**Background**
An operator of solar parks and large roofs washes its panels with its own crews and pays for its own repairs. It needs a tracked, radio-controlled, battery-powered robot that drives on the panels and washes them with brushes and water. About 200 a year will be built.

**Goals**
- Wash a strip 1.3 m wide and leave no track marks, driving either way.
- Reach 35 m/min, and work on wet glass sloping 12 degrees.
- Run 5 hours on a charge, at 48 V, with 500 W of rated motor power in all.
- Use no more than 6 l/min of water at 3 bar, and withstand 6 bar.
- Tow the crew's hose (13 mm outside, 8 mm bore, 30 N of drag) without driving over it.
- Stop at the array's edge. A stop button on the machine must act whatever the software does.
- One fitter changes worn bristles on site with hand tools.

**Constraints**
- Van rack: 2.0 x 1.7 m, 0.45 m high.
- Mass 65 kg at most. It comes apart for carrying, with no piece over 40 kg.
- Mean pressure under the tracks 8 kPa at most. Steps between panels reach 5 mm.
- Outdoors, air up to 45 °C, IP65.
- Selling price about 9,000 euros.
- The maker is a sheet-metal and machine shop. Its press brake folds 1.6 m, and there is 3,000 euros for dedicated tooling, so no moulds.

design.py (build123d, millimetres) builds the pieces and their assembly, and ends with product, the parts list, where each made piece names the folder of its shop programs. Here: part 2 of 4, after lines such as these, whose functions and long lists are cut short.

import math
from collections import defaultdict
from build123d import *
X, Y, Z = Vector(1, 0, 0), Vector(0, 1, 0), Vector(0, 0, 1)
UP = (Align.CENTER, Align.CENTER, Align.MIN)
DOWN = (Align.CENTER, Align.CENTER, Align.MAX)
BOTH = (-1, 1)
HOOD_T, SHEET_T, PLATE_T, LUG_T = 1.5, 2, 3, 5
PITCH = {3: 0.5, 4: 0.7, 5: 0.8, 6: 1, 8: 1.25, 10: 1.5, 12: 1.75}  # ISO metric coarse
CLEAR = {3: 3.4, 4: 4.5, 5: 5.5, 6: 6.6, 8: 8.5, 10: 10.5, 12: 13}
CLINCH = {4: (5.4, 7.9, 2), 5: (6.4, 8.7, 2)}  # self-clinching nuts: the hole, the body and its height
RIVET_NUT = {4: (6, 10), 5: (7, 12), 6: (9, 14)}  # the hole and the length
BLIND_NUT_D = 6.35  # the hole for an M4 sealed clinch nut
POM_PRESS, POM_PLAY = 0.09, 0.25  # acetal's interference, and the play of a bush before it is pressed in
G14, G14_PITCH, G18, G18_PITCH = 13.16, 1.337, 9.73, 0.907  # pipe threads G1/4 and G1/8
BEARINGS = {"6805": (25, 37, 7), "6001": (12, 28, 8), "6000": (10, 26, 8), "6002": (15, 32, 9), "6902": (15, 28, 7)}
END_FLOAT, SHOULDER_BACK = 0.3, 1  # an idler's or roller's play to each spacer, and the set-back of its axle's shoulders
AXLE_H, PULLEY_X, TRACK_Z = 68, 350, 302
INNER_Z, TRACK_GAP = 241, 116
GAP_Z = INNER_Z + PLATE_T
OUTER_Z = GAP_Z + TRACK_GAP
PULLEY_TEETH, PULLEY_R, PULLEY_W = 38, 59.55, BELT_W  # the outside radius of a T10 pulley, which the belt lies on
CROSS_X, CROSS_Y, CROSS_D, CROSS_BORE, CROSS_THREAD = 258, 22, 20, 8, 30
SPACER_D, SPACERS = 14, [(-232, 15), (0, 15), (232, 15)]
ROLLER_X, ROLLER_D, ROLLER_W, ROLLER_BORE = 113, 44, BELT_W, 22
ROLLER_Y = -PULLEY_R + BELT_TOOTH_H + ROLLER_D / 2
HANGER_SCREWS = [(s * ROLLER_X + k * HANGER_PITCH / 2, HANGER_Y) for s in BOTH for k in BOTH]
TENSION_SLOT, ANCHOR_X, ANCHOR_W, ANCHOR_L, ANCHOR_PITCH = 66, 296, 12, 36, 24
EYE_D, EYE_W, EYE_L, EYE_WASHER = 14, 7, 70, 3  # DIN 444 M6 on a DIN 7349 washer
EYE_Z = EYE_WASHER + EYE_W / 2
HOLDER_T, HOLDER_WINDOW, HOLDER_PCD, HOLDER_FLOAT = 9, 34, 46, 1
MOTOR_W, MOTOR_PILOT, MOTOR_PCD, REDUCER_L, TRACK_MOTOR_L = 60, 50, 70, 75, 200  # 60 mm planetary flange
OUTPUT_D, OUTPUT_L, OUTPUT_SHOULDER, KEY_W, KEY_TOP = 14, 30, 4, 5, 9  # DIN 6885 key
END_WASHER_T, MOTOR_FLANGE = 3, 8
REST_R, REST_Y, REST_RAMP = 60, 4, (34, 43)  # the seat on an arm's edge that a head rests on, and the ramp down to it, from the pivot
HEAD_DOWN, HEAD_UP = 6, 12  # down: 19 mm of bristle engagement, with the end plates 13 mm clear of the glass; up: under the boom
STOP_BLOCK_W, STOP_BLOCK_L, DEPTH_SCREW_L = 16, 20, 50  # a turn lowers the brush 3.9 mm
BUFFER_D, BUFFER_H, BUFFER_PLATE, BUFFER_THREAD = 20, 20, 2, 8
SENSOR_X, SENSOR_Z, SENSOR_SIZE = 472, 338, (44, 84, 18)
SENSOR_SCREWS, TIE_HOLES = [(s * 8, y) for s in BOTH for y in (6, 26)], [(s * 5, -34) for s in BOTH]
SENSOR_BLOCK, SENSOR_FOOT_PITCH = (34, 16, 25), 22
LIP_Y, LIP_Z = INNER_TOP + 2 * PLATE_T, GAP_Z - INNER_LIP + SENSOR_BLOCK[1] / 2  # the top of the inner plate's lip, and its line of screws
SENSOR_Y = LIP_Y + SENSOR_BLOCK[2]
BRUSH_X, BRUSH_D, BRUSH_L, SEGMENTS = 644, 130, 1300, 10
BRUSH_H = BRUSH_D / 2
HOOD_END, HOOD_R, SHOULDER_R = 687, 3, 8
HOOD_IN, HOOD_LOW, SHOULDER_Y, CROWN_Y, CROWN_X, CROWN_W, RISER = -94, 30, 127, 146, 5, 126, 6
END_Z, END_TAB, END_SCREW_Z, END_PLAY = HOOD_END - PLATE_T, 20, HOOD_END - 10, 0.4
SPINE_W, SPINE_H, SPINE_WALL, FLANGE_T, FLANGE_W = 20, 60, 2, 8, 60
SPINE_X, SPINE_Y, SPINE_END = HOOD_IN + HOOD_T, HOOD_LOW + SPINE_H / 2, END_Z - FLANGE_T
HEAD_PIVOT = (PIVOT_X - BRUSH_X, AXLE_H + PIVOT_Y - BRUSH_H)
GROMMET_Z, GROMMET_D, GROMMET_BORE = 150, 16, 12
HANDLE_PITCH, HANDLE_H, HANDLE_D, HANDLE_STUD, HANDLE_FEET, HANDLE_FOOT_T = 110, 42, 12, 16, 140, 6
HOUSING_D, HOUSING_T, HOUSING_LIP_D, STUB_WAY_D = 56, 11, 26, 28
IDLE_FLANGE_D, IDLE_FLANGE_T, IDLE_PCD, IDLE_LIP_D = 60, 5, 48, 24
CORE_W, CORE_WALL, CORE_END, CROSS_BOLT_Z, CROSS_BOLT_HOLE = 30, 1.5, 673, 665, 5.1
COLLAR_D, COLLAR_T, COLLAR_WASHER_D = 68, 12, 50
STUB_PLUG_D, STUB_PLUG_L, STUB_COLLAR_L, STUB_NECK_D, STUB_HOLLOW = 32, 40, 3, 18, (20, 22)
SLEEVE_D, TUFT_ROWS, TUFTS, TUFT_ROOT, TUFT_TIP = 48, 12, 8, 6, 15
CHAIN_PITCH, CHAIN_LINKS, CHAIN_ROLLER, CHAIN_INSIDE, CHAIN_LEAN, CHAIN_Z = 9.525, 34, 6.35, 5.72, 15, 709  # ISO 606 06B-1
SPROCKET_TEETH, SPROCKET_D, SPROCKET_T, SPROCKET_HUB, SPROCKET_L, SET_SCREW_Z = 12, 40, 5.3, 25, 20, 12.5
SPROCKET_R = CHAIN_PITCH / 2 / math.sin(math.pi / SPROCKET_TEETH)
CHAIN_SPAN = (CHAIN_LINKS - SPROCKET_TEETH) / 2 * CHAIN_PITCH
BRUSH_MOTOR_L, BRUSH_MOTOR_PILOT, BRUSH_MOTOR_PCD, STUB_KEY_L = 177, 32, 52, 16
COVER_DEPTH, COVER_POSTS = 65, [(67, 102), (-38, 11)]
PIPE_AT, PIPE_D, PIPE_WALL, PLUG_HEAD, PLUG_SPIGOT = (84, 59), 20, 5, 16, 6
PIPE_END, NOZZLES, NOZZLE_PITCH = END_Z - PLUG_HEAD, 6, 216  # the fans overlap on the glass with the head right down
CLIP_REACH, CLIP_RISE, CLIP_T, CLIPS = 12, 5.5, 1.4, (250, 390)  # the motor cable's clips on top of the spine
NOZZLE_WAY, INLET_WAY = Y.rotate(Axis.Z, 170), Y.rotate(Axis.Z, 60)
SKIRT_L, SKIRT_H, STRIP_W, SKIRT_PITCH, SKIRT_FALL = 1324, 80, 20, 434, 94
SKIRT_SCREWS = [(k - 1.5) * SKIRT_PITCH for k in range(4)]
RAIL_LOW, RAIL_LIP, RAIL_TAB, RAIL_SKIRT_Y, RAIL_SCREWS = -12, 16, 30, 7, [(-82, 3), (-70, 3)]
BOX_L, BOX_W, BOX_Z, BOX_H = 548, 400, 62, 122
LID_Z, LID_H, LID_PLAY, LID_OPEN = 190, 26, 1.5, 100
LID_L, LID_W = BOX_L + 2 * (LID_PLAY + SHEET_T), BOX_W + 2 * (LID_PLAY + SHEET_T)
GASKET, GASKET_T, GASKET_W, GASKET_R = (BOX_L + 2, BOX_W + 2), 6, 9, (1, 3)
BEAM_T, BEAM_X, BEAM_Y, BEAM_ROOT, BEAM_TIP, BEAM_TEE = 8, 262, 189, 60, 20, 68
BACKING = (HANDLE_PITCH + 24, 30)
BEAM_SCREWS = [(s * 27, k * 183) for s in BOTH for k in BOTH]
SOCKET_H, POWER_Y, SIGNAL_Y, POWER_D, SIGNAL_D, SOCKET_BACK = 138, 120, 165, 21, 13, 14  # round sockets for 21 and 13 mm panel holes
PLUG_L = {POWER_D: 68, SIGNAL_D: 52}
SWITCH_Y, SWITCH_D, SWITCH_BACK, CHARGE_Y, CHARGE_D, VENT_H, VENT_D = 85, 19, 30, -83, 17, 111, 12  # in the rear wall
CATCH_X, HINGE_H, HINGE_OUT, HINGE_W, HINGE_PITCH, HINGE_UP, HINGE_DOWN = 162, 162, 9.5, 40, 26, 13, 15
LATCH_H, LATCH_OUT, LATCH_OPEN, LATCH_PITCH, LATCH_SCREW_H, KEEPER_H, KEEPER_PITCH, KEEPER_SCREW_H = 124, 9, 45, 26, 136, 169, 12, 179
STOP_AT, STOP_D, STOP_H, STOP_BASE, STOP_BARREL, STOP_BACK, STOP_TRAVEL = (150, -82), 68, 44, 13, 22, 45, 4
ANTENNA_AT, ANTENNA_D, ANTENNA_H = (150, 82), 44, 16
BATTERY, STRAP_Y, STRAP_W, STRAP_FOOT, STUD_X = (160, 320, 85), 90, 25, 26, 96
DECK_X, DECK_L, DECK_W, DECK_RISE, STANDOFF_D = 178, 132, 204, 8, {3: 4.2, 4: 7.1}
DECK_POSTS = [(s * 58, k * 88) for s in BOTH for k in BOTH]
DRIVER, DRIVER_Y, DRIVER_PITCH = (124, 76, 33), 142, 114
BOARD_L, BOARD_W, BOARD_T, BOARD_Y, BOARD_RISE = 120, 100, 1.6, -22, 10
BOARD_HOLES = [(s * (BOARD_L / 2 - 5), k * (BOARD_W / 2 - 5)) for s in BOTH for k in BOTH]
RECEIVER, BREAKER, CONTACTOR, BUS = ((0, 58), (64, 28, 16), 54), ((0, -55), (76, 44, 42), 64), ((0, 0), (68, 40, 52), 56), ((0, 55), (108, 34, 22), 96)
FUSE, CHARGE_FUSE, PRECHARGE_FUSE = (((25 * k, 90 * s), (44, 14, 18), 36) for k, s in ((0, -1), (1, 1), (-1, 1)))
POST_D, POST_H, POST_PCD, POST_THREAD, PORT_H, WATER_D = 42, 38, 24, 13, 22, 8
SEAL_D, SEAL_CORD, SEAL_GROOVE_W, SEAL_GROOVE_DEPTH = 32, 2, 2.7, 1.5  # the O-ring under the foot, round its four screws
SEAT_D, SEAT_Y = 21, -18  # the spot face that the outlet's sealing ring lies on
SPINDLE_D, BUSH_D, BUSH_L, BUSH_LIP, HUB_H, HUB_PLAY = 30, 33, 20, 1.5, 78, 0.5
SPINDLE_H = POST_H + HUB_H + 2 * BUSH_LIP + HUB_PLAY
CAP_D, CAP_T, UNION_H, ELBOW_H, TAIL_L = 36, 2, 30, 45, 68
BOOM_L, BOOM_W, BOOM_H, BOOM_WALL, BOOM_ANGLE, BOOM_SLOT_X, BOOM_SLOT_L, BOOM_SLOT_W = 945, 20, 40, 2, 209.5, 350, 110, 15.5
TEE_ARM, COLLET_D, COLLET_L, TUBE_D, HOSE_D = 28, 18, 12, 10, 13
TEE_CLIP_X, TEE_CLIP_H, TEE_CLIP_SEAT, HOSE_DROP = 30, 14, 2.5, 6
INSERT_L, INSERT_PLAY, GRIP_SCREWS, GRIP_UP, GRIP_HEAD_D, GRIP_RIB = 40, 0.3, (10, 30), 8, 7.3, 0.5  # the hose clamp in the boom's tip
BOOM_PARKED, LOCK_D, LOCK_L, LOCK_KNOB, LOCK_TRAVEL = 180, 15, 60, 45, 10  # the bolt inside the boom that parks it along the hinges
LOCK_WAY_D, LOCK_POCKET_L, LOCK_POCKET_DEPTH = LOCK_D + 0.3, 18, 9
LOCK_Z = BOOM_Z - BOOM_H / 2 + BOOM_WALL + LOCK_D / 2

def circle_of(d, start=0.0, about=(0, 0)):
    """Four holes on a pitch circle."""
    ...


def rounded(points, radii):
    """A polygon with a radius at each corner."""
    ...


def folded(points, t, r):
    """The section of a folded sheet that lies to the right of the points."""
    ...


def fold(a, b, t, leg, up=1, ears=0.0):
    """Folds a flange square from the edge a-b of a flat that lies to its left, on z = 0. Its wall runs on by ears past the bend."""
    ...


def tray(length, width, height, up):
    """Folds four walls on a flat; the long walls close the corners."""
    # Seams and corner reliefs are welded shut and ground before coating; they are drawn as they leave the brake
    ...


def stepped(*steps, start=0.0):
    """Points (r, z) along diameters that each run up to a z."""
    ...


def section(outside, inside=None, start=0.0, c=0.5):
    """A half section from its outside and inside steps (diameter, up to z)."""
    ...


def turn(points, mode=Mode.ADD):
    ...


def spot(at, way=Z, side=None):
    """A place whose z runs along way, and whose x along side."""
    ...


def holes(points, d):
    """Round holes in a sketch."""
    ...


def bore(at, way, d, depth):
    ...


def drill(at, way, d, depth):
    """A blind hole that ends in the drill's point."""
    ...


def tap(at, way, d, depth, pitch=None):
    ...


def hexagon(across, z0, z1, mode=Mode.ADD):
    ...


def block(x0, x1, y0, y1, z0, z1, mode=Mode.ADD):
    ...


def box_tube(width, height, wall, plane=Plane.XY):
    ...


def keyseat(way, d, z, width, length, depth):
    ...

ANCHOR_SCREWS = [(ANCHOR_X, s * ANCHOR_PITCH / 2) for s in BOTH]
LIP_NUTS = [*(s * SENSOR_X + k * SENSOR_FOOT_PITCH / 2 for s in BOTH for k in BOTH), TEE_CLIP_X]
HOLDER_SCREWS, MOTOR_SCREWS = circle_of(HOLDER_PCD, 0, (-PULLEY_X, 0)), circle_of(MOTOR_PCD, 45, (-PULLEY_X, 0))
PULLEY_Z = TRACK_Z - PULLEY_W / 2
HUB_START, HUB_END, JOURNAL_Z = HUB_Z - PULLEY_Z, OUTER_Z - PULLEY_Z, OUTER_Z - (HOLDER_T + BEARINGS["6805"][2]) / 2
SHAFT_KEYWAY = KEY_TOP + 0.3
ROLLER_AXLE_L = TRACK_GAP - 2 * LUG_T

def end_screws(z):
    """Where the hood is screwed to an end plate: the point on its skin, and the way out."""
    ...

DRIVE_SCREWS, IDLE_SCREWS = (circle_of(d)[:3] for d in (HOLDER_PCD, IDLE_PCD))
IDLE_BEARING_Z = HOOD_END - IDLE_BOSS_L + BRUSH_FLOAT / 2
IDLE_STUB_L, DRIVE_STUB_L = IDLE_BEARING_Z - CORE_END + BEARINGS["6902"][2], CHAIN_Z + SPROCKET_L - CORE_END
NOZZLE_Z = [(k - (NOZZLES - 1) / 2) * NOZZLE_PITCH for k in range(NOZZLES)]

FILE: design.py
def make_skirt_strip():
    with BuildPart() as strip:
        with BuildSketch():
            RectangleRounded(SKIRT_L, STRIP_W, 2)
            holes([(x, 0) for x in SKIRT_SCREWS], CLEAR[4])
        extrude(amount=SHEET_T)
    return strip.part


def make_skirt_rail():
    """Carries the rear head's skirt under the spine; z points to the brush."""
    x, top = END_Z - 2 * SHEET_T, HOOD_LOW - 2 * SHEET_T
    with BuildPart() as rail:
        with BuildSketch():
            add(rounded([(-x, RAIL_LOW), (x, RAIL_LOW), (x, top), (-x, top)], 0))
            holes([(z, RAIL_SKIRT_Y) for z in SKIRT_SCREWS], CLINCH[4][0])
        extrude(amount=SHEET_T)
        fold((x - 10, top), (10 - x, top), SHEET_T, RAIL_LIP)
        fold((x, RAIL_LOW), (x, top - 8), SHEET_T, RAIL_TAB)
        fold((-x, top - 8), (-x, RAIL_LOW), SHEET_T, RAIL_TAB)
        for s in BOTH:
            for u, y in RAIL_SCREWS:
                bore((s * END_Z, y, u - SPINE_X), X * -s, CLINCH[4][0], SHEET_T)
    return rail.part


# ---------------------------------------------------------------- Box and lid

SOCKETS = [(s * y, d) for s in BOTH for y, d in ((POWER_Y, POWER_D), (SIGNAL_Y, SIGNAL_D))]
STUDS = [(s * STUD_X, k * STRAP_Y) for s in BOTH for k in BOTH]
FLOOR_POSTS = [(s * DECK_X + x, y) for s in BOTH for x, y in DECK_POSTS]
DRIVER_PLACES = [(s * DECK_X, k * DRIVER_Y) for s in BOTH for k in BOTH]
DRIVER_STUDS = [(x + s * DRIVER_PITCH / 2, y) for x, y in DRIVER_PLACES for s in BOTH]
REAR_WALL = {"Power switch": (SWITCH_Y, SOCKET_H, SWITCH_D), "Charge socket": (CHARGE_Y, SOCKET_H, CHARGE_D), "Vent": (0, VENT_H, VENT_D)}


def pairs(pitch):
    """Where two screws of each hinge or latch stand along the box."""
    return [s * CATCH_X + k * pitch / 2 for s in BOTH for k in BOTH]


def make_box():
    with BuildPart() as box:
        tray(BOX_L, BOX_W, BOX_H, 1)
        for s in BOTH:
            bore((s * CROSS_X, -BOX_W / 2, AXLE_H + CROSS_Y - BOX_Z), Y, CROSS_D + 0.2, BOX_W)
            bore((-BOX_L / 2, s * HANDLE_PITCH / 2, SOCKET_H - BOX_Z), X, CLEAR[5], BOX_L)
        for y, d in SOCKETS:
            bore((-BOX_L / 2, y, SOCKET_H - BOX_Z), X, d + 0.3, BOX_L)
        for y, z, d in REAR_WALL.values():
            bore((-BOX_L / 2, y, z - BOX_Z), X, d + 0.3, SHEET_T)
        for x in pairs(HINGE_PITCH):
            bore((x, -BOX_W / 2, HINGE_H - HINGE_DOWN - BOX_Z), Y, BLIND_NUT_D, SHEET_T)
        for x in pairs(LATCH_PITCH):
            bore((x, BOX_W / 2, LATCH_SCREW_H - BOX_Z), -Y, BLIND_NUT_D, SHEET_T)
        for points, d in ((STUDS, 5), (DRIVER_STUDS, 4), (FLOOR_POSTS, STANDOFF_D[4])):  # clinch studs and standoffs
            for x, y in points:
                bore((x, y, 0), Z, d, SHEET_T)
    return box.part


LID_UNDER = LID_Z - SHEET_T
POST_SCREWS = circle_of(POST_PCD, 45)


def make_lid():
    with BuildPart() as lid:
        tray(LID_L, LID_W, LID_H, -1)
        for points, d in ((BEAM_SCREWS, CLEAR[4]), (POST_SCREWS, CLEAR[5]), ([STOP_AT], STOP_BARREL + 0.3), ([ANTENNA_AT], 12.3)):
            for x, y in points:
                bore((x, y, 0), Z, d, SHEET_T)
        for x in pairs(HINGE_PITCH):
            bore((x, -LID_W / 2, HINGE_H + HINGE_UP - LID_UNDER), Y, 4, SHEET_T)
        for x in pairs(KEEPER_PITCH):
            bore((x, LID_W / 2, KEEPER_SCREW_H - LID_UNDER), -Y, 3, SHEET_T)
    return lid.part


def make_lid_beam():
    """A cross that carries the boom's bending load to the lid's four edges."""
    root, tip, tee, neck = BEAM_ROOT / 2, BEAM_TIP / 2, BEAM_TEE / 2, BEAM_Y - 14
    quarter = [(BEAM_X, tip), (root, root), (tip + 3, neck), (tee, neck), (tee, BEAM_Y)]
    with BuildPart() as beam:
        with BuildSketch():
            add(rounded([(s * x, k * y) for s, k in ((1, 1), (-1, 1), (-1, -1), (1, -1)) for x, y in quarter[::s * k]], 5))
            holes(BEAM_SCREWS, 4)
            holes(POST_SCREWS, CLEAR[5])
        extrude(amount=BEAM_T)
    return beam.part


def make_handle_backing():
    """Spreads a handle's load over the box's end wall."""
    with BuildPart() as backing:
        with BuildSketch():
            RectangleRounded(*BACKING, 8)
            holes([(s * HANDLE_PITCH / 2, 0) for s in BOTH], CLEAR[5])
        extrude(amount=LUG_T)
    return backing.part


def make_lid_gasket():
    """Squeezed by a third on the box's rim."""
    with BuildPart() as gasket:
        with BuildSketch():
            RectangleRounded(*GASKET, GASKET_R[0])
            RectangleRounded(*(side - 2 * GASKET_W for side in GASKET), GASKET_R[1], mode=Mode.SUBTRACT)
        extrude(amount=GASKET_T)
    return gasket.part


STRAP_SINK = 2  # the straps lie in grooves of the battery's case


def make_battery_strap():
    x, top = BATTERY[0] / 2 + SHEET_T + 0.5, BATTERY[2] - STRAP_SINK + SHEET_T
    hat = [(-x - STRAP_FOOT, SHEET_T), (-x, SHEET_T), (-x, top), (x, top), (x, SHEET_T), (x + STRAP_FOOT, SHEET_T)]
    with BuildPart() as strap:
        extrude(Plane.XZ * folded(hat, SHEET_T, SHEET_T), STRAP_W / 2, both=True)
        for s in BOTH:
            bore((s * STUD_X, 0, 0), Z, CLEAR[6], SHEET_T)
    return strap.part


def ears_of(unit):
    (x, y), _, pitch = unit
    return [(x + s * pitch / 2, y) for s in BOTH]


BOARD_POSTS = [(x, y + BOARD_Y) for x, y in BOARD_HOLES]


def deck(units):
    """An electronics plate with clinch nuts for its units."""
    with BuildSketch() as flat:
        RectangleRounded(DECK_L, DECK_W, 5)
        holes(DECK_POSTS, CLEAR[4])
        holes([p for unit in units for p in ears_of(unit)], CLINCH[4][0])
    return flat.sketch


def make_control_deck():
    with BuildPart() as plate:
        with BuildSketch():
            add(deck([RECEIVER]))
            holes(BOARD_POSTS, STANDOFF_D[3])
        extrude(amount=SHEET_T)
    return plate.part


def make_power_deck():
    with BuildPart() as plate:
        extrude(deck([BREAKER, CONTACTOR, BUS, FUSE, CHARGE_FUSE, PRECHARGE_FUSE]), SHEET_T)
    return plate.part


def make_controller_board():
    with BuildPart() as board:
        with BuildSketch():
            Rectangle(BOARD_L, BOARD_W)
            holes(BOARD_HOLES, 3.2)
        extrude(amount=BOARD_T)
    return board.part


# ---------------------------------------------------------------- Post and boom

POST = section([(POST_D, POST_H), (SPINDLE_D - POM_PLAY, SPINDLE_H)])
BOOM_HUB = section([(POST_D, HUB_H)], [(BUSH_D, HUB_H)])
BOOM_BUSH = section([(POST_D - 2, 0), (BUSH_D + POM_PRESS, BUSH_L)], [(SPINDLE_D, BUSH_L)], -BUSH_LIP, 0.4)
PIPE_THREAD, WATER_DEPTH = 12, SPINDLE_H - PORT_H
PORT_THREAD, HUB_LOW = 9, LID_Z + POST_H + BUSH_LIP
LOCK_HOLE = ((POST_D / 2, 0, LOCK_Z - HUB_LOW), -X, LOCK_WAY_D, POST_D / 4)
KNOB_HOLE = ((-LOCK_D / 2, 0, LOCK_KNOB), X, 5, LOCK_D)
KNOB_X = BUSH_D / 2 + LOCK_KNOB
KNOB_SLOT = (KNOB_X - LOCK_TRAVEL / 2, LOCK_TRAVEL + 5, CLEAR[5])  # middle, length and width; its ends stop the bolt
GRIP_HOLES = [((BOOM_L - z, -BOOM_W / 2, GRIP_UP), Y, GRIP_HEAD_D, BOOM_WALL) for z in GRIP_SCREWS]


def make_post():
    """The water comes down the hollow spindle and leaves at the foot; both ports are G1/4."""
    with BuildPart() as post:
        turn(POST)
        drill((0, 0, SPINDLE_H), -Z, WATER_D, WATER_DEPTH)
        tap((0, 0, SPINDLE_H), -Z, G14, PIPE_THREAD, G14_PITCH)
        bore((0, SEAT_Y, PORT_H), -Y, SEAT_D, POST_D)
        tap((0, SEAT_Y, PORT_H), Y, G14, PORT_THREAD, G14_PITCH)
        drill((0, SEAT_Y, PORT_H), Y, WATER_D, -SEAT_Y)
        keyseat(-X, SPINDLE_D, LOCK_Z - LID_Z, LOCK_WAY_D, LOCK_POCKET_L, LOCK_POCKET_DEPTH)
        with BuildSketch():
            Circle(SEAL_D / 2 + SEAL_GROOVE_W)
            holes([(0, 0)], SEAL_D)
        extrude(amount=SEAL_GROOVE_DEPTH, mode=Mode.SUBTRACT)
        for x, y in POST_SCREWS:
            tap((x, y, 0), Z, 5, POST_THREAD)
    return post.part


def make_boom_hub():
    """A mandrel through the lock pin's hole lines the boom's floor up with it for welding."""
    with BuildPart() as hub:
        turn(BOOM_HUB)
        bore(*LOCK_HOLE)
    return hub.part


LOCK_PIN = section([(LOCK_D, LOCK_L)], c=0.8)


def make_boom_lock_pin():
    """Lies on the boom's floor and slides through the hub into the spindle."""
    # 30 N across the boom's tip put 3.1 kN on it: 70 MPa of bending, and 50 MPa or less on the pocket's and the hub's walls
    with BuildPart() as pin:
        turn(LOCK_PIN)
        bore(*KNOB_HOLE)
    return pin.part


def make_boom_bush():
    with BuildPart() as bush:
        turn(BOOM_BUSH)
    return bush.part


def make_post_cap():
    """Keeps the boom on its spindle, under the rotary union's hexagon."""
    with BuildPart() as cap:
        with BuildSketch():
            Circle(CAP_D / 2)
            holes([(0, 0)], 13.5)
        extrude(amount=CAP_T)
    return cap.part


def make_boom():
    """Coped to the hub; the hose runs inside, from the tip to the slot."""
    with BuildPart() as boom:
        extrude(box_tube(BOOM_W, BOOM_H, BOOM_WALL, Plane.YZ), BOOM_L)
        Cylinder(POST_D / 2, BOOM_H, mode=Mode.SUBTRACT)
        for s, (x, length, width) in zip(BOTH, (KNOB_SLOT, (BOOM_SLOT_X, BOOM_SLOT_L, BOOM_SLOT_W))):
            with BuildSketch(Plane.XY.offset(s * BOOM_H / 2)):
                with Locations((x, 0)):
                    SlotOverall(length, width)
            extrude(amount=-s * BOOM_WALL, mode=Mode.SUBTRACT)
        for hole in GRIP_HOLES:
            bore(*hole)
    return boom.part


INSERT_SIDE, GRIP_SEAT = (BOOM_W - INSERT_PLAY) / 2 - BOOM_WALL, BOOM_W / 2 - 4


def make_boom_insert():
    """One of two like halves whose ribs grip the hose and take its pull off the rotary union."""
    high = (BOOM_H - INSERT_PLAY) / 2 - BOOM_WALL
    with BuildPart() as half:
        block(-high, high, 0, INSERT_SIDE, -INSERT_L, 0)
        chamfer([edge for edge in half.edges() if edge.center().Y > 0 and abs(edge.center().Z + INSERT_L / 2) > 1], 0.5)
        bore((-HOSE_DROP, 0, 0), -Z, HOSE_D - 2 * GRIP_RIB, INSERT_L)
        for k in range(4):  # the lands between three ribs
            bore((-HOSE_DROP, 0, -k * (INSERT_L + 4) / 4), -Z, HOSE_D, (INSERT_L + 4) / 4 - 4)
        for z in GRIP_SCREWS:  # takes an M4 heat-set insert in one half, and passes the screw in the other
            bore((GRIP_UP, 0, -z), Y, 5, BOOM_W)
            bore((GRIP_UP, GRIP_SEAT, -z), Y, GRIP_HEAD_D, BOOM_W)
    return half.part


# ---------------------------------------------------------------- Bought parts

def ring(outside, inside, height):
    with BuildPart() as part:
        turn(stepped((outside, height)) + stepped((inside, height))[::-1])
    return part.part


CAP_HEAD = {3: 5.5, 4: 7, 5: 8.5, 6: 10, 8: 13, 10: 16, 12: 18}
CAP_KEY = {3: 2.5, 4: 3, 5: 4, 6: 5, 8: 6, 10: 8, 12: 10}
BUTTON = {3: (5.7, 1.65, 2), 4: (7.6, 2.2, 2.5), 5: (9.5, 2.75, 3), 6: (10.5, 3.3, 4)}
LOCK_NUT = {3: (5.5, 2.4, 4), 4: (7, 3.2, 5), 5: (8, 4.7, 6.2)}
WASHER_T, RETAINER_T = {5: 1, 6: 1.6, 12: 2.5}, 1


def make_cap_screw(d, length):
    with BuildPart() as screw:
        turn([(0, -length), *stepped((d, 0), start=-length), (CAP_HEAD[d] / 2, 0), (CAP_HEAD[d] / 2, 0.9 * d), (0.45 * CAP_HEAD[d], d), (0, d)])
        hexagon(CAP_KEY[d], 0.45 * d, d, Mode.SUBTRACT)
    return screw.part


def make_button_screw(d, length):
    across, high, key = BUTTON[d]
    with BuildPart() as screw:
        turn([(0, -length), *stepped((d, 0), start=-length), (across / 2, 0), (across / 2, 0.15 * high), (0.43 * across, 0.5 * high), (0.22 * across, high), (0, high)])
        hexagon(key, 0.4 * high, high, Mode.SUBTRACT)
    return screw.part


def make_set_screw(d, length):
    with BuildPart() as screw:
        Cylinder(d / 2, length, align=DOWN)
        hexagon(d / 2, -length / 2, 0, Mode.SUBTRACT)
    return screw.part


def make_nut(d, across, height, collar=0.0):
    with BuildPart() as nut:
        hexagon(across, 0, height)
        if collar:
            Cylinder(0.46 * across, collar, align=UP)
        Cylinder(d / 2, max(height, collar), align=UP, mode=Mode.SUBTRACT)
    return nut.part


def make_lock_nut(d):
    return make_nut(d, *LOCK_NUT[d])


def make_bearing_ring(name, outer):
    d, outside, width = BEARINGS[name]
    race = d + 0.32 * (outside - d)
    with BuildPart() as part:
        turn(section([(outside if outer else race, width)], [(race + 0.5 if outer else d, width)], c=0.3))
    return part.part


def make_key(width, length):
    with BuildPart() as key:
        with BuildSketch():
            SlotOverall(length, width)
        extrude(amount=width)
    return key.part


def make_stud(d, length):
    with BuildPart() as stud:
        Cylinder(d / 2, length, align=UP)
    return stud.part


def make_clinch_nut(d):
    shank, body, height = CLINCH[d]
    with BuildPart() as nut:
        turn(section([(shank, 0), (body, height)], [(d, height)], -0.9, 0.1))
    return nut.part


def make_rivet_nut(d):
    return ring(RIVET_NUT[d][0], d, RIVET_NUT[d][1])


def make_threaded_insert():
    with BuildPart() as insert:
        turn(section([(5, 0)], [(4, 0)], -6, 0.1))
    return insert.part


BLIND_NUT_THREAD, STANDOFF_THREAD = 7.5, 5


def make_sealed_nut():
    with BuildPart() as nut:
        turn(section([(BLIND_NUT_D, 0), (7.95, 2), (5.6, 10)], start=-1.4, c=0.2))
        bore((0, 0, -1.4), Z, 4, BLIND_NUT_THREAD + 1.4)
    return nut.part


def make_sealed_standoff():
    with BuildPart() as post:
        Cylinder(STANDOFF_D[4] / 2, DECK_RISE, align=UP)
        bore((0, 0, DECK_RISE), -Z, 4, STANDOFF_THREAD)
    return post.part


def make_cable_clip():
    with BuildPart() as clip:
        block(-5, 5, -5, CLIP_REACH, 0, CLIP_T)
        with Locations(spot((-5, CLIP_REACH, CLIP_RISE), X)):
            Cylinder(CLIP_RISE, 10, align=UP)
        bore((-10, CLIP_REACH, CLIP_RISE), X, 8.2, 20)
        bore((0, 0, 0), Z, CLEAR[4], CLIP_T)
    return clip.part


def make_tee_clip():
    with BuildPart() as clip:
        Box(10, 14, TEE_CLIP_H, align=UP)
        with Locations(spot((0, 0, TEE_CLIP_H), X)):
            Cylinder(COLLET_D / 2 + 1.5, 10)
            Cylinder(COLLET_D / 2, 10, mode=Mode.SUBTRACT)
        block(-5, 5, -7, 7, TEE_CLIP_H, TEE_CLIP_H + COLLET_D, Mode.SUBTRACT)
        bore((0, 0, TEE_CLIP_SEAT), Z, 8, TEE_CLIP_H)
        bore((0, 0, 0), Z, CLEAR[4], TEE_CLIP_SEAT)
    return clip.part


def make_slot_liner():
    with BuildPart() as liner:
        for grow, amount in ((0, -BOOM_WALL), (2, 1)):
            with BuildSketch():
                SlotOverall(BOOM_SLOT_L + grow, BOOM_SLOT_W + grow)
                SlotOverall(BOOM_SLOT_L - 2, BOOM_SLOT_W - 2, mode=Mode.SUBTRACT)
            extrude(amount=amount)
    return liner.part


KNOB_THREAD = 12


def make_boom_lock():
    """A DIN 464 M5 thumb screw; its knurl is left off."""
    with BuildPart() as screw:
        turn(section([(5, 0), (10, 7.5), (20, 11.5)], start=-KNOB_THREAD, c=0.4))
    return screw.part


def make_post_seal():
    with BuildPart() as seal:
        Torus((SEAL_D + SEAL_CORD) / 2, SEAL_CORD / 2)
    return seal.part


def make_depth_buffer():
    with BuildPart() as buffer:
        turn(section([(BUFFER_D, BUFFER_PLATE), (BUFFER_D - 1, BUFFER_H - BUFFER_PLATE), (BUFFER_D, BUFFER_H)], c=0.1))
        bore((0, 0, BUFFER_H), -Z, 8, BUFFER_THREAD)
    return buffer.part


def make_eye_bolt():
    with BuildPart() as bolt:
        Cylinder(EYE_D / 2, EYE_W)
        Cylinder(3, EYE_L, rotation=(0, 90, 0), align=DOWN)
        Cylinder(3.05, EYE_W, mode=Mode.SUBTRACT)
    return bolt.part

def make_cover_post():
    with BuildPart() as post:
        hexagon(8, 0, COVER_DEPTH)
        Cylinder(2.5, 6, align=DOWN)
        bore((0, 0, COVER_DEPTH), -Z, 5, 12)
    return post.part


OUTPUT_NECK, OUTPUT_IN, MOTOR_THREAD = 17, 20, 12


def motor_face(pilot, length):
    """Pilot, output bore and cable gland of a gearmotor."""
    Cylinder(pilot / 2, PLATE_T, align=UP)
    Cylinder(7, length, align=DOWN)
    bore((0, 0, -OUTPUT_IN), Z, OUTPUT_NECK + 0.1, OUTPUT_IN + PLATE_T)


def make_track_motor():
    """A square flange with four through holes; the corners behind it are fluted for the screws' driver."""
    with BuildPart() as case:
        for z0, z1, corner in ((0, -REDUCER_L, 3), (-REDUCER_L, 40 - TRACK_MOTOR_L, 8)):
            with BuildSketch(Plane.XY.offset(z0)) as frame:
                Rectangle(MOTOR_W, MOTOR_W)
                chamfer(frame.vertices(), corner)
            extrude(amount=z1 - z0)
        Cylinder(MOTOR_W / 2 - 2, TRACK_MOTOR_L - 10, align=DOWN)  # the brake's cap
        motor_face(MOTOR_PILOT, TRACK_MOTOR_L)
        for x, y in circle_of(MOTOR_PCD, 45):
            bore((x, y, 0), -Z, CLEAR[5], MOTOR_FLANGE)
            bore((x * 1.1, y * 1.1, -MOTOR_FLANGE), -Z, 17, TRACK_MOTOR_L)
    return case.part


def make_brush_motor():
    with BuildPart() as case:
        turn(section([(MOTOR_W - 3, -REDUCER_L), (MOTOR_W, 0)], start=10 - BRUSH_MOTOR_L, c=1))
        motor_face(BRUSH_MOTOR_PILOT, BRUSH_MOTOR_L)
        for x, y in circle_of(BRUSH_MOTOR_PCD):
            bore((x, y, 0), -Z, 5, MOTOR_THREAD)
    return case.part


def make_motor_output():
    with BuildPart() as shaft:
        turn(section([(OUTPUT_NECK, OUTPUT_SHOULDER), (OUTPUT_D - 0.02, OUTPUT_L)], start=-OUTPUT_IN, c=0.4))
        block(0, KEY_TOP, 0.01 - KEY_W / 2, KEY_W / 2 - 0.01, OUTPUT_SHOULDER + 4, OUTPUT_L - 2)
        bore((0, 0, OUTPUT_L), -Z, 5, MOTOR_THREAD)
    return shaft.part


def make_sprocket():
    r = CHAIN_ROLLER / 2 + 0.05
    with BuildSketch() as gap:
        Circle(r)
        Polygon((-1.2, -r + 0.25), (3, -5), (3, 5), (-1.2, r - 0.25), align=None)
    with BuildPart() as wheel:
        with BuildSketch():
            Circle(SPROCKET_D / 2)
            with PolarLocations(SPROCKET_R, SPROCKET_TEETH):
                add(gap.sketch, mode=Mode.SUBTRACT)
        extrude(amount=SPROCKET_T)
        Cylinder(SPROCKET_HUB / 2, SPROCKET_L, align=UP)
        bore((0, 0, 0), Z, OUTPUT_D, SPROCKET_L)
        block(0, SHAFT_KEYWAY, -KEY_W / 2, KEY_W / 2, 0, SPROCKET_L, Mode.SUBTRACT)
        bore((0, 0, SET_SCREW_Z), X, 4, SPROCKET_HUB)
    return wheel.part


def make_chain():
    """Round the sprocket at the origin and the one on +x; inner and outer plates are drawn as one."""
    run, half = CHAIN_SPAN / CHAIN_PITCH, CHAIN_LINKS // 2
    pins = [Vector(min(k, run) * CHAIN_PITCH, 0) - Y.rotate(Axis.Z, max(k - run, 0) * 360 / SPROCKET_TEETH) * SPROCKET_R for k in range(half)]
    pins += [Vector(CHAIN_SPAN, 0) - p for p in pins]
    with BuildSketch() as plates:
        with Locations(*pins):
            Circle(4.1)
        with Locations(*(spot((a + b) / 2, Z, b - a) for a, b in zip(pins, pins[1:] + pins))):
            Rectangle(CHAIN_PITCH, 6)
    with BuildPart() as chain:
        with Locations(*pins):
            Cylinder(CHAIN_ROLLER / 2, CHAIN_INSIDE)
        for s in BOTH:
            extrude(Pos(0, 0, s * CHAIN_INSIDE / 2) * plates.sketch, 2.4, dir=Z * s)
    return chain.part


SEGMENT_L = BRUSH_L / SEGMENTS


def make_bristle_segment():
    """A polypropylene sleeve with a square bore, tufted with 0.25 mm nylon in staggered rows."""
    # Each tuft is drawn as a solid cone, and unbent
    step, root = SEGMENT_L / TUFTS, SLEEVE_D / 2 - 2
    reach = math.sqrt(BRUSH_H ** 2 - (TUFT_TIP / 2) ** 2)
    ways = [X.rotate(Axis.Z, row * 360 / TUFT_ROWS + k % 2 * 180 / TUFT_ROWS) for k in range(TUFTS) for row in range(TUFT_ROWS)]
    with BuildPart() as segment:
        Cylinder(SLEEVE_D / 2, SEGMENT_L, align=UP)
        with Locations(*(spot(way * root + Z * (n // TUFT_ROWS + 0.5) * step, way) for n, way in enumerate(ways))):
            Cone(TUFT_ROOT / 2, TUFT_TIP / 2, reach - root, align=UP)
        Box(CORE_W + 0.3, CORE_W + 0.3, SEGMENT_L, align=UP, mode=Mode.SUBTRACT)
    return segment.part


def handle_bow():
    with BuildLine() as bow:
        FilletPolyline(*((s * HANDLE_PITCH / 2, 0, h) for s, h in ((-1, 0), (-1, HANDLE_H), (1, HANDLE_H), (1, 0))), radius=18)
    with BuildSketch() as grip:
        with Locations((-HANDLE_PITCH / 2, 0)):
            Circle(HANDLE_D / 2)
    sweep(grip.sketch, bow.line)


def make_box_handle():
    with BuildPart() as handle:
        handle_bow()
        with GridLocations(HANDLE_PITCH, 0, 2, 1):
            Cylinder(HANDLE_D / 2 + 2, HANDLE_FOOT_T, align=UP)
            Cylinder(2.5, HANDLE_STUD, align=DOWN)
    return handle.part


def make_head_handle():
    with BuildPart() as handle:
        handle_bow()
        with BuildSketch():
            with GridLocations((HANDLE_PITCH + HANDLE_FEET) / 2, 0, 2, 1):
                RectangleRounded((HANDLE_FEET - HANDLE_PITCH) / 2 + 18, 18, 4)
            holes([(s * HANDLE_FEET / 2, 0) for s in BOTH], CLEAR[5])
        extrude(amount=HANDLE_FOOT_T)
    return handle.part


GROMMET_L = HOOD_T + SPINE_W


def make_grommet():
    with BuildPart() as grommet:
        turn(section([(GROMMET_D + 3, -GROMMET_L), (GROMMET_D, 0), (GROMMET_D + 4, 2)], [(GROMMET_BORE, 2)], -GROMMET_L - 2))
    return grommet.part


def make_socket(d):
    with BuildPart() as socket:
        turn(section([(d, 0), (d + 10, 3), (d + 2, 14)], start=-SOCKET_BACK))
        hexagon(d + 10, 0.5, 3)
    return socket.part


def make_plug(d):
    length = PLUG_L[d]
    with BuildPart() as plug:
        turn(section([(d + 9, 24), (d + 4, 0.7 * length), (d + 1, 0.9 * length), (0.6 * d, length)], [(d + 2, 14), (0, length)], 4, 1)[:-1] + [(d / 2 + 1, 4)])
        with PolarLocations(d / 2 + 5.2, 12):  # grip flutes on the coupling ring
            Cylinder(1.5, 24, align=UP, mode=Mode.SUBTRACT)
    return plug.part


def make_charge_cap():
    with BuildPart() as cap:
        turn(section([(CHARGE_D + 7, 17)], start=4, c=1))
        bore((0, 0, 4), Z, CHARGE_D + 2, 10)
    return cap.part


def make_power_switch():
    with BuildPart() as switch:
        turn(section([(SWITCH_D, 0), (SWITCH_D + 3, 2), (SWITCH_D - 5, 2.5)], start=-SWITCH_BACK))
    return switch.part


def make_vent():
    with BuildPart() as vent:
        turn(section([(VENT_D, 0), (16, 8)], start=-10, c=1))
        hexagon(17, 0, 4)
    return vent.part


def make_edge_sensor():
    width, length, height = SENSOR_SIZE
    with BuildPart() as sensor:
        with BuildSketch() as case:
            Rectangle(width, length)
            chamfer(case.vertices(), 9)
        extrude(amount=-height)
        for x, y in SENSOR_SCREWS:
            bore((x, y, 0), -Z, 3, 8)
        for s in BOTH:
            with Locations((0, s * 17, -height)):
                Cylinder(11, 5, align=DOWN)
            bore((0, s * 17, -height - 5), Z, 16, 4)
    return sensor.part


KNUCKLE_R, LEAF_T, LEAF_H, HINGE_PIN_R = 5.5, 2.5, 21, 3
LID_LEAF = LID_PLAY + SHEET_T - HINGE_OUT


def make_hinge_base():
    """The box's leaf, about the pin along z: x points out from the box, y up. A nose stops the lid."""
    face, clear = -HINGE_OUT, KNUCKLE_R + 0.7
    nose = [Vector(LID_LEAF + LEAF_T, h).rotate(Axis.Z, -LID_OPEN) for h in (clear, 8.5)]
    with BuildPart() as leaf:
        block(face, face + LEAF_T, -HINGE_DOWN - 6, -clear, -HINGE_W / 2, HINGE_W / 2)
        extrude(rounded([(face, -9), (nose[1].X, -9), *((p.X, p.Y) for p in nose[::-1]), (clear, -clear), (face, -clear)], 0), HINGE_W / 2, both=True)
        for s in BOTH:
            block(-KNUCKLE_R, KNUCKLE_R - 1, -clear - 1, 0, s * HINGE_W / 4, s * HINGE_W / 2)
            with Locations((0, 0, s * 3 * HINGE_W / 8)):
                Cylinder(KNUCKLE_R, HINGE_W / 4)
            bore((face, -HINGE_DOWN, s * HINGE_PITCH / 2), X, CLEAR[4], LEAF_T)
        Cylinder(HINGE_PIN_R, HINGE_W)
    return leaf.part


def make_hinge_leaf():
    with BuildPart() as leaf:
        block(LID_LEAF, LID_LEAF + LEAF_T, KNUCKLE_R + 0.5, LEAF_H, -HINGE_W / 2, HINGE_W / 2)
        block(LID_LEAF, LID_LEAF + LEAF_T, 1, LEAF_H, 0.1 - HINGE_W / 4, HINGE_W / 4 - 0.1)
        Cylinder(KNUCKLE_R, HINGE_W / 2 - 0.2)
        Cylinder(HINGE_PIN_R + 0.02, HINGE_W, mode=Mode.SUBTRACT)
        for s in BOTH:
            bore((LID_LEAF, HINGE_UP, s * HINGE_PITCH / 2), X, CLEAR[4], LEAF_T)
    return leaf.part


LATCH_T, LEVER_W, LEVER_T = 1.5, 17, 4


def make_latch_base():
    """About the lever's pin along z: x points out from the box, y up."""
    face = -LATCH_OUT
    with BuildPart() as base:
        block(face, face + LATCH_T, -10, 19, -LATCH_PITCH / 2 - 5, LATCH_PITCH / 2 + 5)
        for s in BOTH:
            block(face, 4, -5, 5, s * (LEVER_W / 2 + 0.1), s * (LEVER_W / 2 + 0.1 + LATCH_T))
            bore((face, LATCH_SCREW_H - LATCH_H, s * LATCH_PITCH / 2), X, CLEAR[4], LATCH_T)
        Cylinder(1.5, LEVER_W + 1)
    return base.part


def make_latch_lever():
    """Its loop lies over the keeper's lip; its heel meets the base when it is open."""
    lip, angle = KEEPER_H - LATCH_H, math.radians(LATCH_OPEN)
    heel = (LATCH_OUT - LATCH_T - LEVER_T * math.cos(angle)) / math.sin(angle)
    with BuildPart() as lever:
        block(-LEVER_T, 0, -heel, lip + 5, -LEVER_W / 2, LEVER_W / 2)
        block(-1, 3, -3, 26, -LEVER_W / 2, LEVER_W / 2)
        block(-LEVER_T, 0, 28, lip, 2.5 - LEVER_W / 2, LEVER_W / 2 - 2.5, Mode.SUBTRACT)
        extrude(rounded([(-LEVER_T, lip), (-2, lip), (-LEVER_T, lip + 3)], 0), LEVER_W / 2 - 2.5, both=True, mode=Mode.SUBTRACT)
        Cylinder(1.52, LEVER_W, mode=Mode.SUBTRACT)
    return lever.part


def make_latch_keeper():
    with BuildPart() as keeper:
        block(0, LATCH_T, -3, 15, -10, 10)
        extrude(rounded([(0, -3), (9, -3), (9, -2), (5.5, 0), (0, 0)], 0), 5, both=True)  # the lip's ramp draws the lid down
        for s in BOTH:
            bore((0, KEEPER_SCREW_H - KEEPER_H, s * KEEPER_PITCH / 2), X, CLEAR[3], LATCH_T)
    return keeper.part


def make_stop_base():
    with BuildPart() as base:
        turn(section([(STOP_BARREL, 0), (STOP_D - 2, STOP_BASE)], start=-STOP_BACK, c=1))
        with Locations((0, 0, 5)), PolarLocations(STOP_D / 2, 24):  # ribs round the collar
            Cylinder(2.2, STOP_BASE, align=UP, mode=Mode.SUBTRACT)
        bore((0, 0, STOP_BASE), -Z, 10.1, 4)
        bore((0, 0, STOP_BASE - 4), -Z, 14.1, 3 + STOP_TRAVEL)
    return base.part


def make_stop_cap():
    low = STOP_BASE + STOP_TRAVEL + 0.5
    with BuildPart() as cap:
        turn([(0, STOP_BASE - 7), *stepped((14, STOP_BASE - 4), (10, low), (STOP_D, STOP_H), start=STOP_BASE - 7), (0, STOP_H)])
        fillet(cap.edges().sort_by(Axis.Z)[-1], 4)
        with Locations((0, 0, low + 3)), PolarLocations(STOP_D / 2 + 1.4, 24):  # grip flutes
            Cylinder(2.2, STOP_H, align=UP, mode=Mode.SUBTRACT)
    return cap.part


def make_antenna():
    with BuildPart() as puck:
        turn(section([(12, 0), (ANTENNA_D, ANTENNA_H)], start=-SOCKET_BACK, c=2))
    return puck.part


BATTERY_PLUG_H, POLE_Y, POLE_W = 62, 8, 12


def make_battery():
    length, width, height = BATTERY
    with BuildPart() as pack:
        Box(*BATTERY, align=UP)
        fillet(pack.edges().filter_by(Axis.Z), 10)
        for s in BOTH:
            block(-length, length, s * STRAP_Y - STRAP_W / 2 - 0.5, s * STRAP_Y + STRAP_W / 2 + 0.5, height - STRAP_SINK, height, Mode.SUBTRACT)
        chamfer([e for e in pack.edges().filter_by(Axis.Y) if abs(e.center().Z - height + STRAP_SINK) < 0.01], 1.5)
        with Locations(*((-length / 2, s * POLE_Y, BATTERY_PLUG_H) for s in BOTH)):
            Box(20, POLE_W, POLE_W, mode=Mode.SUBTRACT)
    return pack.part


def make_battery_plug():
    with BuildPart() as plug:
        block(-20, 10, -POLE_W / 2, POLE_W / 2, -POLE_W / 2, POLE_W / 2)
    return plug.part


EAR_T, TERMINAL_H = 2, 16


def cased(size, pitch, inset=0, room=5):
    """A case on a foot with two screw ears."""
    length, width, height = size
    Box(length, width, EAR_T, align=UP)
    block(room - pitch / 2, pitch / 2 - room, -width / 2, width / 2 - inset, 0, height)
    for s in BOTH:
        bore((s * pitch / 2, 0, 0), Z, CLEAR[4], EAR_T)


def make_motor_driver():
    with BuildPart() as driver:
        cased(DRIVER, DRIVER_PITCH, 14, 7)
        block(-48, 48, DRIVER[1] / 2 - 14, DRIVER[1] / 2, 0, TERMINAL_H)
        with Locations(*((0, y, DRIVER[2]) for y in range(-32, 20, 7))):
            Box(DRIVER[0], 4, 8, align=DOWN, mode=Mode.SUBTRACT)
    return driver.part


def make_unit(unit):
    """Receiver, breaker, fuse holder, contactor or terminal block, as a plain case."""
    with BuildPart() as case:
        cased(*unit[1:])
    return case.part


def fitting(thread, length, across, height, passage):
    turn(section([(thread, 0), (across - 1, height)], [(passage, height)], -length))
    hexagon(across, 0, 6)
    Cylinder(passage / 2, height, align=UP, mode=Mode.SUBTRACT)


FITTING_H = 20


def make_push_fitting(thread, length):
    with BuildPart() as body:
        fitting(thread, length, 17, FITTING_H, 6)
    return body.part


def make_nozzle():
    with BuildPart() as nozzle:
        fitting(5, 5, 9, 11, 2)
        block(-5, 5, -0.6, 0.6, 9, 11, Mode.SUBTRACT)
    return nozzle.part


def make_union_stem():
    with BuildPart() as stem:
        turn(section([(G14, 0), (15, 11), (18, 19), (15, 22), (18, UNION_H), (10, UNION_H + 4), (12, UNION_H + 8)], [(7, UNION_H + 8)], -PIPE_THREAD))
        hexagon(17, 0, 7)
        Cylinder(3.5, 7, align=UP, mode=Mode.SUBTRACT)
    return stem.part


def make_union_elbow():
    """Turns on the stem; the hose is crimped on its 8 mm tail."""
    with BuildPart() as elbow:
        turn(section([(16, ELBOW_H + 8)], start=UNION_H, c=2))
        with Locations(spot((0, 0, ELBOW_H), X)):
            Cylinder(6.5, TAIL_L, align=UP)
        for x, d, length in ((26, 18, 10), (TAIL_L - 22, 16, 22)):
            with Locations(spot((x, 0, ELBOW_H), X)):
                Cylinder(d / 2, length, align=UP)
        bore((0, 0, UNION_H), Z, 10.04, 4)
        bore((0, 0, UNION_H + 4), Z, 12.04, 4)
        bore((0, 0, UNION_H), Z, 7, ELBOW_H - UNION_H + 4)
        bore((0, 0, ELBOW_H), X, 6.5, TAIL_L)
    return elbow.part


def make_tee():
    with BuildPart() as tee:
        Cylinder(7, 2 * TEE_ARM - 8, rotation=(0, 90, 0))
        Cylinder(6.5, TEE_ARM - 4, align=UP)
        for way in (X, -X, Z):
            with Locations(spot(way * (TEE_ARM - COLLET_L), way)):
                Cylinder(COLLET_D / 2, COLLET_L, align=UP)
        bore((-TEE_ARM, 0, 0), X, 7.5, 2 * TEE_ARM)
        bore((0, 0, 0), Z, 7, TEE_ARM)
    return tee.part


# ---------------------------------------------------------------- Putting it together

places, bodies = defaultdict(list), defaultdict(list, chassis=[])
joins, joints, stops, couples, drives, wheels, cables = [], [], [], [], [], [], []
SIDE = Rot(90, 0, 0)  # a track's or head's z points to the robot's -y


def numbers(v):
    return [round(c, 3) + 0.0 for c in Vector(v)]


class Stage:
    """A stretch of the order of assembly, in the coordinates of one unit. Each copy is noted with its place and its body."""

    def __init__(self, name, frame=Location(), body="chassis"):
        self.name, self.frame, self.body, self.steps = name, frame, body, []

    def point(self, at):
        return numbers((self.frame * Pos(Vector(at))).position)

    def way(self, way):
        return [round(c, 6) + 0.0 for c in (self.frame * Pos(Vector(way))).position - self.frame.position]

    def copy(self, piece, place, body=None):
        places[piece].append(self.frame * place)
        bodies[body or self.body].append(f"{piece}-{len(places[piece])}")
        return bodies[body or self.body][-1]

    def step(self, names, way, travel):
        self.steps.append({"put": list(names), "from": self.way(way), "travel": travel} if self.steps else {"put": list(names)})
        return names

    def slip(self, names, *moves):
        """Copies that come in round a corner; the moves run from their place outward."""
        self.steps.append({"put": names, "path": [self.way(move) for move in moves]})

    def put(self, piece, place, way=None, travel=40, body=None):
        """One copy, from the side that its own z points to unless a way is given."""
        return self.step([self.copy(piece, place, body)], place.z_axis.direction if way is None else way, travel)[0]

    def row(self, piece, points, way, travel=None, side=None):
        """Like copies that stand along one way: screws, nuts, washers. A screw travels its own length."""
        size = piece.rpartition("x")[2]
        return self.step([self.copy(piece, spot(p, way, side)) for p in points], way, travel or (int(size) + 3 if size.isdigit() else 12))

    def washered(self, piece, points, way):
        """A row of screws, each on a plain washer."""
        d = int(piece.rpartition("M")[2].partition("x")[0])
        self.row(f"Washer M{d}", points, way)
        self.row(piece, [Vector(p) + way * WASHER_T[d] for p in points], way)

    def pressed(self, sheet, piece, points, way, behind=False):
        """Nuts, and from behind studs and standoffs, that a press sets in a sheet."""
        join("press", sheet, *self.step([self.copy(piece, spot(p, way)) for p in points], -way if behind else way, 15))

    def pair(self, fixed, moving, place, body, way=None, travel=40, turned=Location()):
        """The two parts of a bought unit; the second belongs to another body."""
        return self.step([self.copy(fixed, place), self.copy(moving, place * turned, body)], place.z_axis.direction if way is None else way, travel)

    def bearing(self, name, place, seat_body, shaft_body, into=None, onto=None):
        """Only the ring that turns is pressed, into a wheel or onto a journal; the other one slides."""
        rings = [self.copy(f"Bearing {name} outer ring", place, seat_body), self.copy(f"Bearing {name} inner ring", place, shaft_body)]
        join("press", rings[0] if into else rings[1], into or onto)
        self.step(rings, place.z_axis.direction, 60)

    def group(self, name, body=None, place=Location()):
        return Stage(f"{self.name} {name}", self.frame * place, body or self.body)

    def within(self, place=Location(), body=None):
        """Goes on with the same steps, in other coordinates or on another body."""
        stage = Stage(self.name, self.frame * place, body or self.body)
        stage.steps = self.steps
        return stage

    def aside(self, group):
        self.steps.append({"group": group.name, "steps": group.steps})
        return ["@" + group.name]

    def fit(self, group, way, travel=40):
        self.step(self.aside(group), way, travel)

    def hinge(self, name, on, at, axis, **more):
        joints.append({"name": name, "type": "hinge", "on": on, "moves": name, "at": self.point(at), "axis": numbers(axis), **more})


def level(points, z):
    return [(x, y, z) for x, y in points]


def join(kind, first, *others):
    joins.extend([first, other, kind] for other in others)


def running_wheel(unit, name, wheel, pin, spacer, bearing, x, y, width, length):
    """A wheel on two bearings and a fixed axle, built aside."""
    group, seat = unit.group(name.partition(" ")[2]), BEARINGS[bearing][2] + END_FLOAT
    rim = group.put(wheel, Pos(x, y, TRACK_Z - width / 2), body=name)
    group.bearing(bearing, spot((x, y, TRACK_Z - width / 2 + seat), -Z), name, "chassis", into=rim)
    group.put(pin, Pos(x, y, TRACK_Z - length / 2), travel=length + 10)
    group.bearing(bearing, Pos(x, y, TRACK_Z + width / 2 - seat), name, "chassis", into=rim)
    for s in BOTH:
        group.put(spacer, spot((x, y, TRACK_Z + s * width / 2), Z * s))
    unit.hinge(name, "chassis", (x, y, TRACK_Z), Y)
    return group, rim


def tensioner(unit, z, out):
    """An eye bolt on the idler's axle screw, which two nuts set in its anchor."""
    bolt, line = unit.group(f"eye bolt {z}"), z + out.Z * EYE_Z
    bolt.put("Eye bolt", Pos(PULLEY_X, 0, line))
    bolt.put("Nut M6", spot((ANCHOR_X + ANCHOR_W / 2, 0, line), X, Y), -X)
    unit.fit(bolt, X, EYE_L)
    unit.put("Heavy washer M6", spot((PULLEY_X, 0, z), out), X)
    unit.row("Nut M6", [(ANCHOR_X - ANCHOR_W / 2, 0, line)], -X, side=Y)
    unit.row("Cap screw M6x25", [(PULLEY_X, 0, z + out.Z * (EYE_WASHER + EYE_W))], out)


def anchor(unit, z, out):
    unit.put("Tension anchor", spot((ANCHOR_X, 0, z), out, X))
    unit.row("Cap screw M5x25", level(ANCHOR_SCREWS, z + out.Z * ANCHOR_W), out)
    unit.row("Lock nut M5", level(ANCHOR_SCREWS, z - out.Z * PLATE_T), -out)


def track(side, half_turn):
    unit, drive, face = Stage(f"{side} track", half_turn * Pos(0, 0, AXLE_H) * SIDE), f"{side} drive", OUTER_Z + PLATE_T
    plate = unit.arm = unit.put("Inner plate", Pos(0, 0, INNER_Z))
    unit.pressed(plate, "Clinch nut M4", [(x, LIP_Y - PLATE_T, LIP_Z) for x in LIP_NUTS], -Y)
    unit.pressed(plate, "Clinch nut M5", level(MOTOR_SCREWS, GAP_Z), Z)
    anchor(unit, INNER_Z, -Z)
    motor = unit.pair("Track motor", "Track motor output", Pos(-PULLEY_X, 0, INNER_Z), drive, -Z)
    unit.row("Cap screw M5x16", level(MOTOR_SCREWS, INNER_Z - MOTOR_FLANGE), -Z)

    wheel = unit.group("drive wheel", drive)
    drive_pulley = wheel.put("Drive pulley", Pos(-PULLEY_X, 0, PULLEY_Z))
    wheel.bearing("6805", Pos(-PULLEY_X, 0, JOURNAL_Z), "chassis", drive, onto=drive_pulley)
    unit.fit(wheel, Z)
    unit.put("End washer M5", Pos(-PULLEY_X, 0, OUTER_Z), body=drive)
    unit.put("Cap screw M5x100", Pos(-PULLEY_X, 0, OUTER_Z + END_WASHER_T), travel=105, body=drive)
    unit.hinge(drive, "chassis", (-PULLEY_X, 0, TRACK_Z), Y)

    unit.row("Plate spacer", level(SPACERS, GAP_Z), Z)
    unit.row("Cap screw M6x16", level(SPACERS, INNER_Z), -Z)
    unit.row("Plate sleeve", [(s * CROSS_X, CROSS_Y, GAP_Z) for s in BOTH], Z)
    followers = {}
    for k, s in enumerate(BOTH, 1):
        group, followers[f"{side} roller {k}"] = running_wheel(unit, f"{side} roller {k}", "Roller", "Roller axle", "Roller spacer", "6000",
                                                               s * ROLLER_X, ROLLER_Y, ROLLER_W, ROLLER_AXLE_L)
        for z, outside, out in ((GAP_Z, GAP_Z, -Z), (OUTER_Z - LUG_T, OUTER_Z, Z)):
            group.put("Roller hanger", Pos(s * ROLLER_X, ROLLER_Y, z), out)
            group.row("Button screw M5x16", [(s * ROLLER_X, ROLLER_Y, outside)], out)
        unit.fit(group, Z)
    unit.row("Cap screw M5x8", level(HANGER_SCREWS, INNER_Z), -Z)
    group, followers[f"{side} idler"] = running_wheel(unit, f"{side} idler", "Idler pulley", "Idler axle", "Idler spacer", "6001", PULLEY_X, 0, PULLEY_W, TRACK_GAP)
    unit.fit(group, Z)
    tensioner(unit, INNER_Z, -Z)
    belt, tread = (unit.copy(piece, Pos(0, 0, TRACK_Z)) for piece in ("Track belt", "Track tread"))
    unit.steps.append({"put": [belt, tread], "in_place": "wound"})

    unit.put("Outer holder", Pos(-PULLEY_X, 0, OUTER_Z - HOLDER_T))
    outer = unit.group("outer plate")
    outer.put("Outer plate", Pos(0, 0, OUTER_Z))
    anchor(outer, face, Z)
    unit.fit(outer, Z)
    unit.row("Cap screw M6x16", level(SPACERS, face), Z)
    unit.row("Cap screw M5x8", level(HANGER_SCREWS, face), Z)
    unit.row("Cap screw M4x10", level(HOLDER_SCREWS, face), Z)
    tensioner(unit, face, Z)

    couples.extend({"follows": name, "drive": drive, "between": [rim, drive_pulley], "belt": belt} for name, rim in followers.items())
    drives.append({"joint": drive, "by": motor, "rated": 12, "peak": 30, "speed": 640, "brake": True})  # 0.48 N m x 28 x 0.9; 3,000 rpm
    wheels.extend([[drive, drive_pulley], [f"{side} idler", followers[f"{side} idler"]]])
    return unit


def edge_sensor(unit, x):
    arm = unit.group(f"sensor {x}", place=spot((x, SENSOR_Y, SENSOR_Z), Y, -X))
    arm.put("Sensor arm", Location())
    arm.put("Edge sensor", Location(), -Z)
    arm.row("Button screw M3x8", level(SENSOR_SCREWS, SHEET_T), Z)
    unit.put("Sensor block", spot((x, LIP_Y, LIP_Z), Y, X))
    unit.fit(arm, Y)
    unit.row("Cap screw M4x35", [(x + s * SENSOR_FOOT_PITCH / 2, SENSOR_Y + SHEET_T, LIP_Z) for s in BOTH], Y)


def skirt(unit, sheet, at, out, along, wall):
    """The rubber flap and its clamp strip, screwed to clinch nuts in a sheet."""
    unit.pressed(sheet, "Clinch nut M4", [at - out * wall + Z * z for z in SKIRT_SCREWS], -out)
    unit.put("Skirt", spot(at, out, along))
    unit.put("Skirt strip", spot(at + out * SHEET_T, out, along))
    unit.row("Button screw M4x10", [at + out * 2 * SHEET_T + Z * z for z in SKIRT_SCREWS], out)


KEYED = X.rotate(Axis.Z, -CHAIN_LEAN)  # the side of a brush on which its key stands


def roller_brush(unit, body):
    """Built on the bench with both bearings, it goes straight up into the end plates' slots."""
    # With the chain opened and the housings' six screws out it drops out again; then the idle end's cross bolt frees the segments
    brush, washer_z = unit.group("roller", body, Rot(0, 0, -CHAIN_LEAN)), CROSS_BOLT_Z - CAP_HEAD[5] / 2 - SHEET_T
    core = brush.put("Brush core", Location())
    stubs = [brush.put(piece, spot(Z * s * CORE_END, Z * s, X), travel=STUB_PLUG_L + 5) for s, piece in zip(BOTH, ("Idle stub", "Drive stub"))]
    join("glue", core, *stubs)
    for k in range(SEGMENTS):
        brush.put("Bristle segment", Pos(0, 0, k * SEGMENT_L - BRUSH_L / 2), travel=BRUSH_L - k * SEGMENT_L + 90)
    for s in BOTH:
        brush.row("Brush collar", [Z * s * (washer_z - COLLAR_T)], Z * s, 90, X)
        brush.row("Brush washer", [Z * s * washer_z], Z * s, 90, X)
    brush.row("Cap screw M5x40", [(0, -CORE_W / 2, s * CROSS_BOLT_Z) for s in BOTH], -Y)
    brush.row("Lock nut M5", [(0, CORE_W / 2, s * CROSS_BOLT_Z) for s in BOTH], Y, side=X)
    for s, name, z, journal in zip(BOTH, ("6902", "6002"), (IDLE_BEARING_Z, HOOD_END), stubs):
        brush.bearing(name, spot(Z * s * z, Z * s), unit.body, body, onto=journal)
    brush.row("End washer M6", [-Z * (CORE_END + IDLE_STUB_L)], -Z)
    brush.row("Button screw M6x12", [-Z * (CORE_END + IDLE_STUB_L + WASHER_T[6])], -Z)
    unit.fit(brush, -Y, 110)
    unit.put("Brush housing", Pos(0, 0, HOOD_END), travel=60)
    unit.row("Cap screw M5x16", level(DRIVE_SCREWS, HOOD_END + HOUSING_T), Z)
    unit.put("Idle housing", spot(-Z * HOOD_END, -Z, -X))
    unit.washered("Cap screw M5x12", level(IDLE_SCREWS, -HOOD_END - IDLE_FLANGE_T), -Z)


def end_plate_with_nuts(unit, piece, s, screws):
    plate = unit.group(piece.lower())
    sheet = plate.sheet = plate.put(piece, Pos(0, 0, END_Z if s > 0 else -HOOD_END))
    plate.pressed(sheet, "Clinch nut M5", level(screws, s * END_Z), Z * -s)
    for at, out in end_screws(s * END_SCREW_Z):
        plate.pressed(sheet, "Clinch nut M4", [at - out * (HOOD_T + PLATE_T)], -out)
    return plate


def spray_bar(unit):
    bar = unit.group("spray bar", place=Pos(PIPE_AT))
    pipe = bar.put("Spray pipe", Location())
    join("weld", pipe, *(bar.put("Pipe plug", spot((0, 0, s * PIPE_END), Z * s)) for s in BOTH))
    bar.row("Nozzle", [NOZZLE_WAY * PIPE_D / 2 + Z * z for z in NOZZLE_Z], NOZZLE_WAY, side=Z)
    bar.row("Pipe fitting", [INLET_WAY * PIPE_D / 2 - Z * GROMMET_Z], INLET_WAY)
    unit.fit(bar, -Y, 100)


# The depth screw's degrees from level until its buffer meets the block, where the head is right down
DEPTH_TURN = 10 * math.ceil(36 * (REST_R + BUFFER_D / 2) * math.tan(math.radians(HEAD_DOWN)) / PITCH[8])
STOP_BLOCK_Y = BUFFER_H + DEPTH_TURN / 360 * PITCH[8] + STOP_BLOCK_W / 2
REST_AT = Vector(HEAD_PIVOT) + Vector(REST_R, REST_Y)
RIVET_NUTS = {4: "Rivet nut", 5: "Rivet nut M5", 6: "Rivet nut M6"}
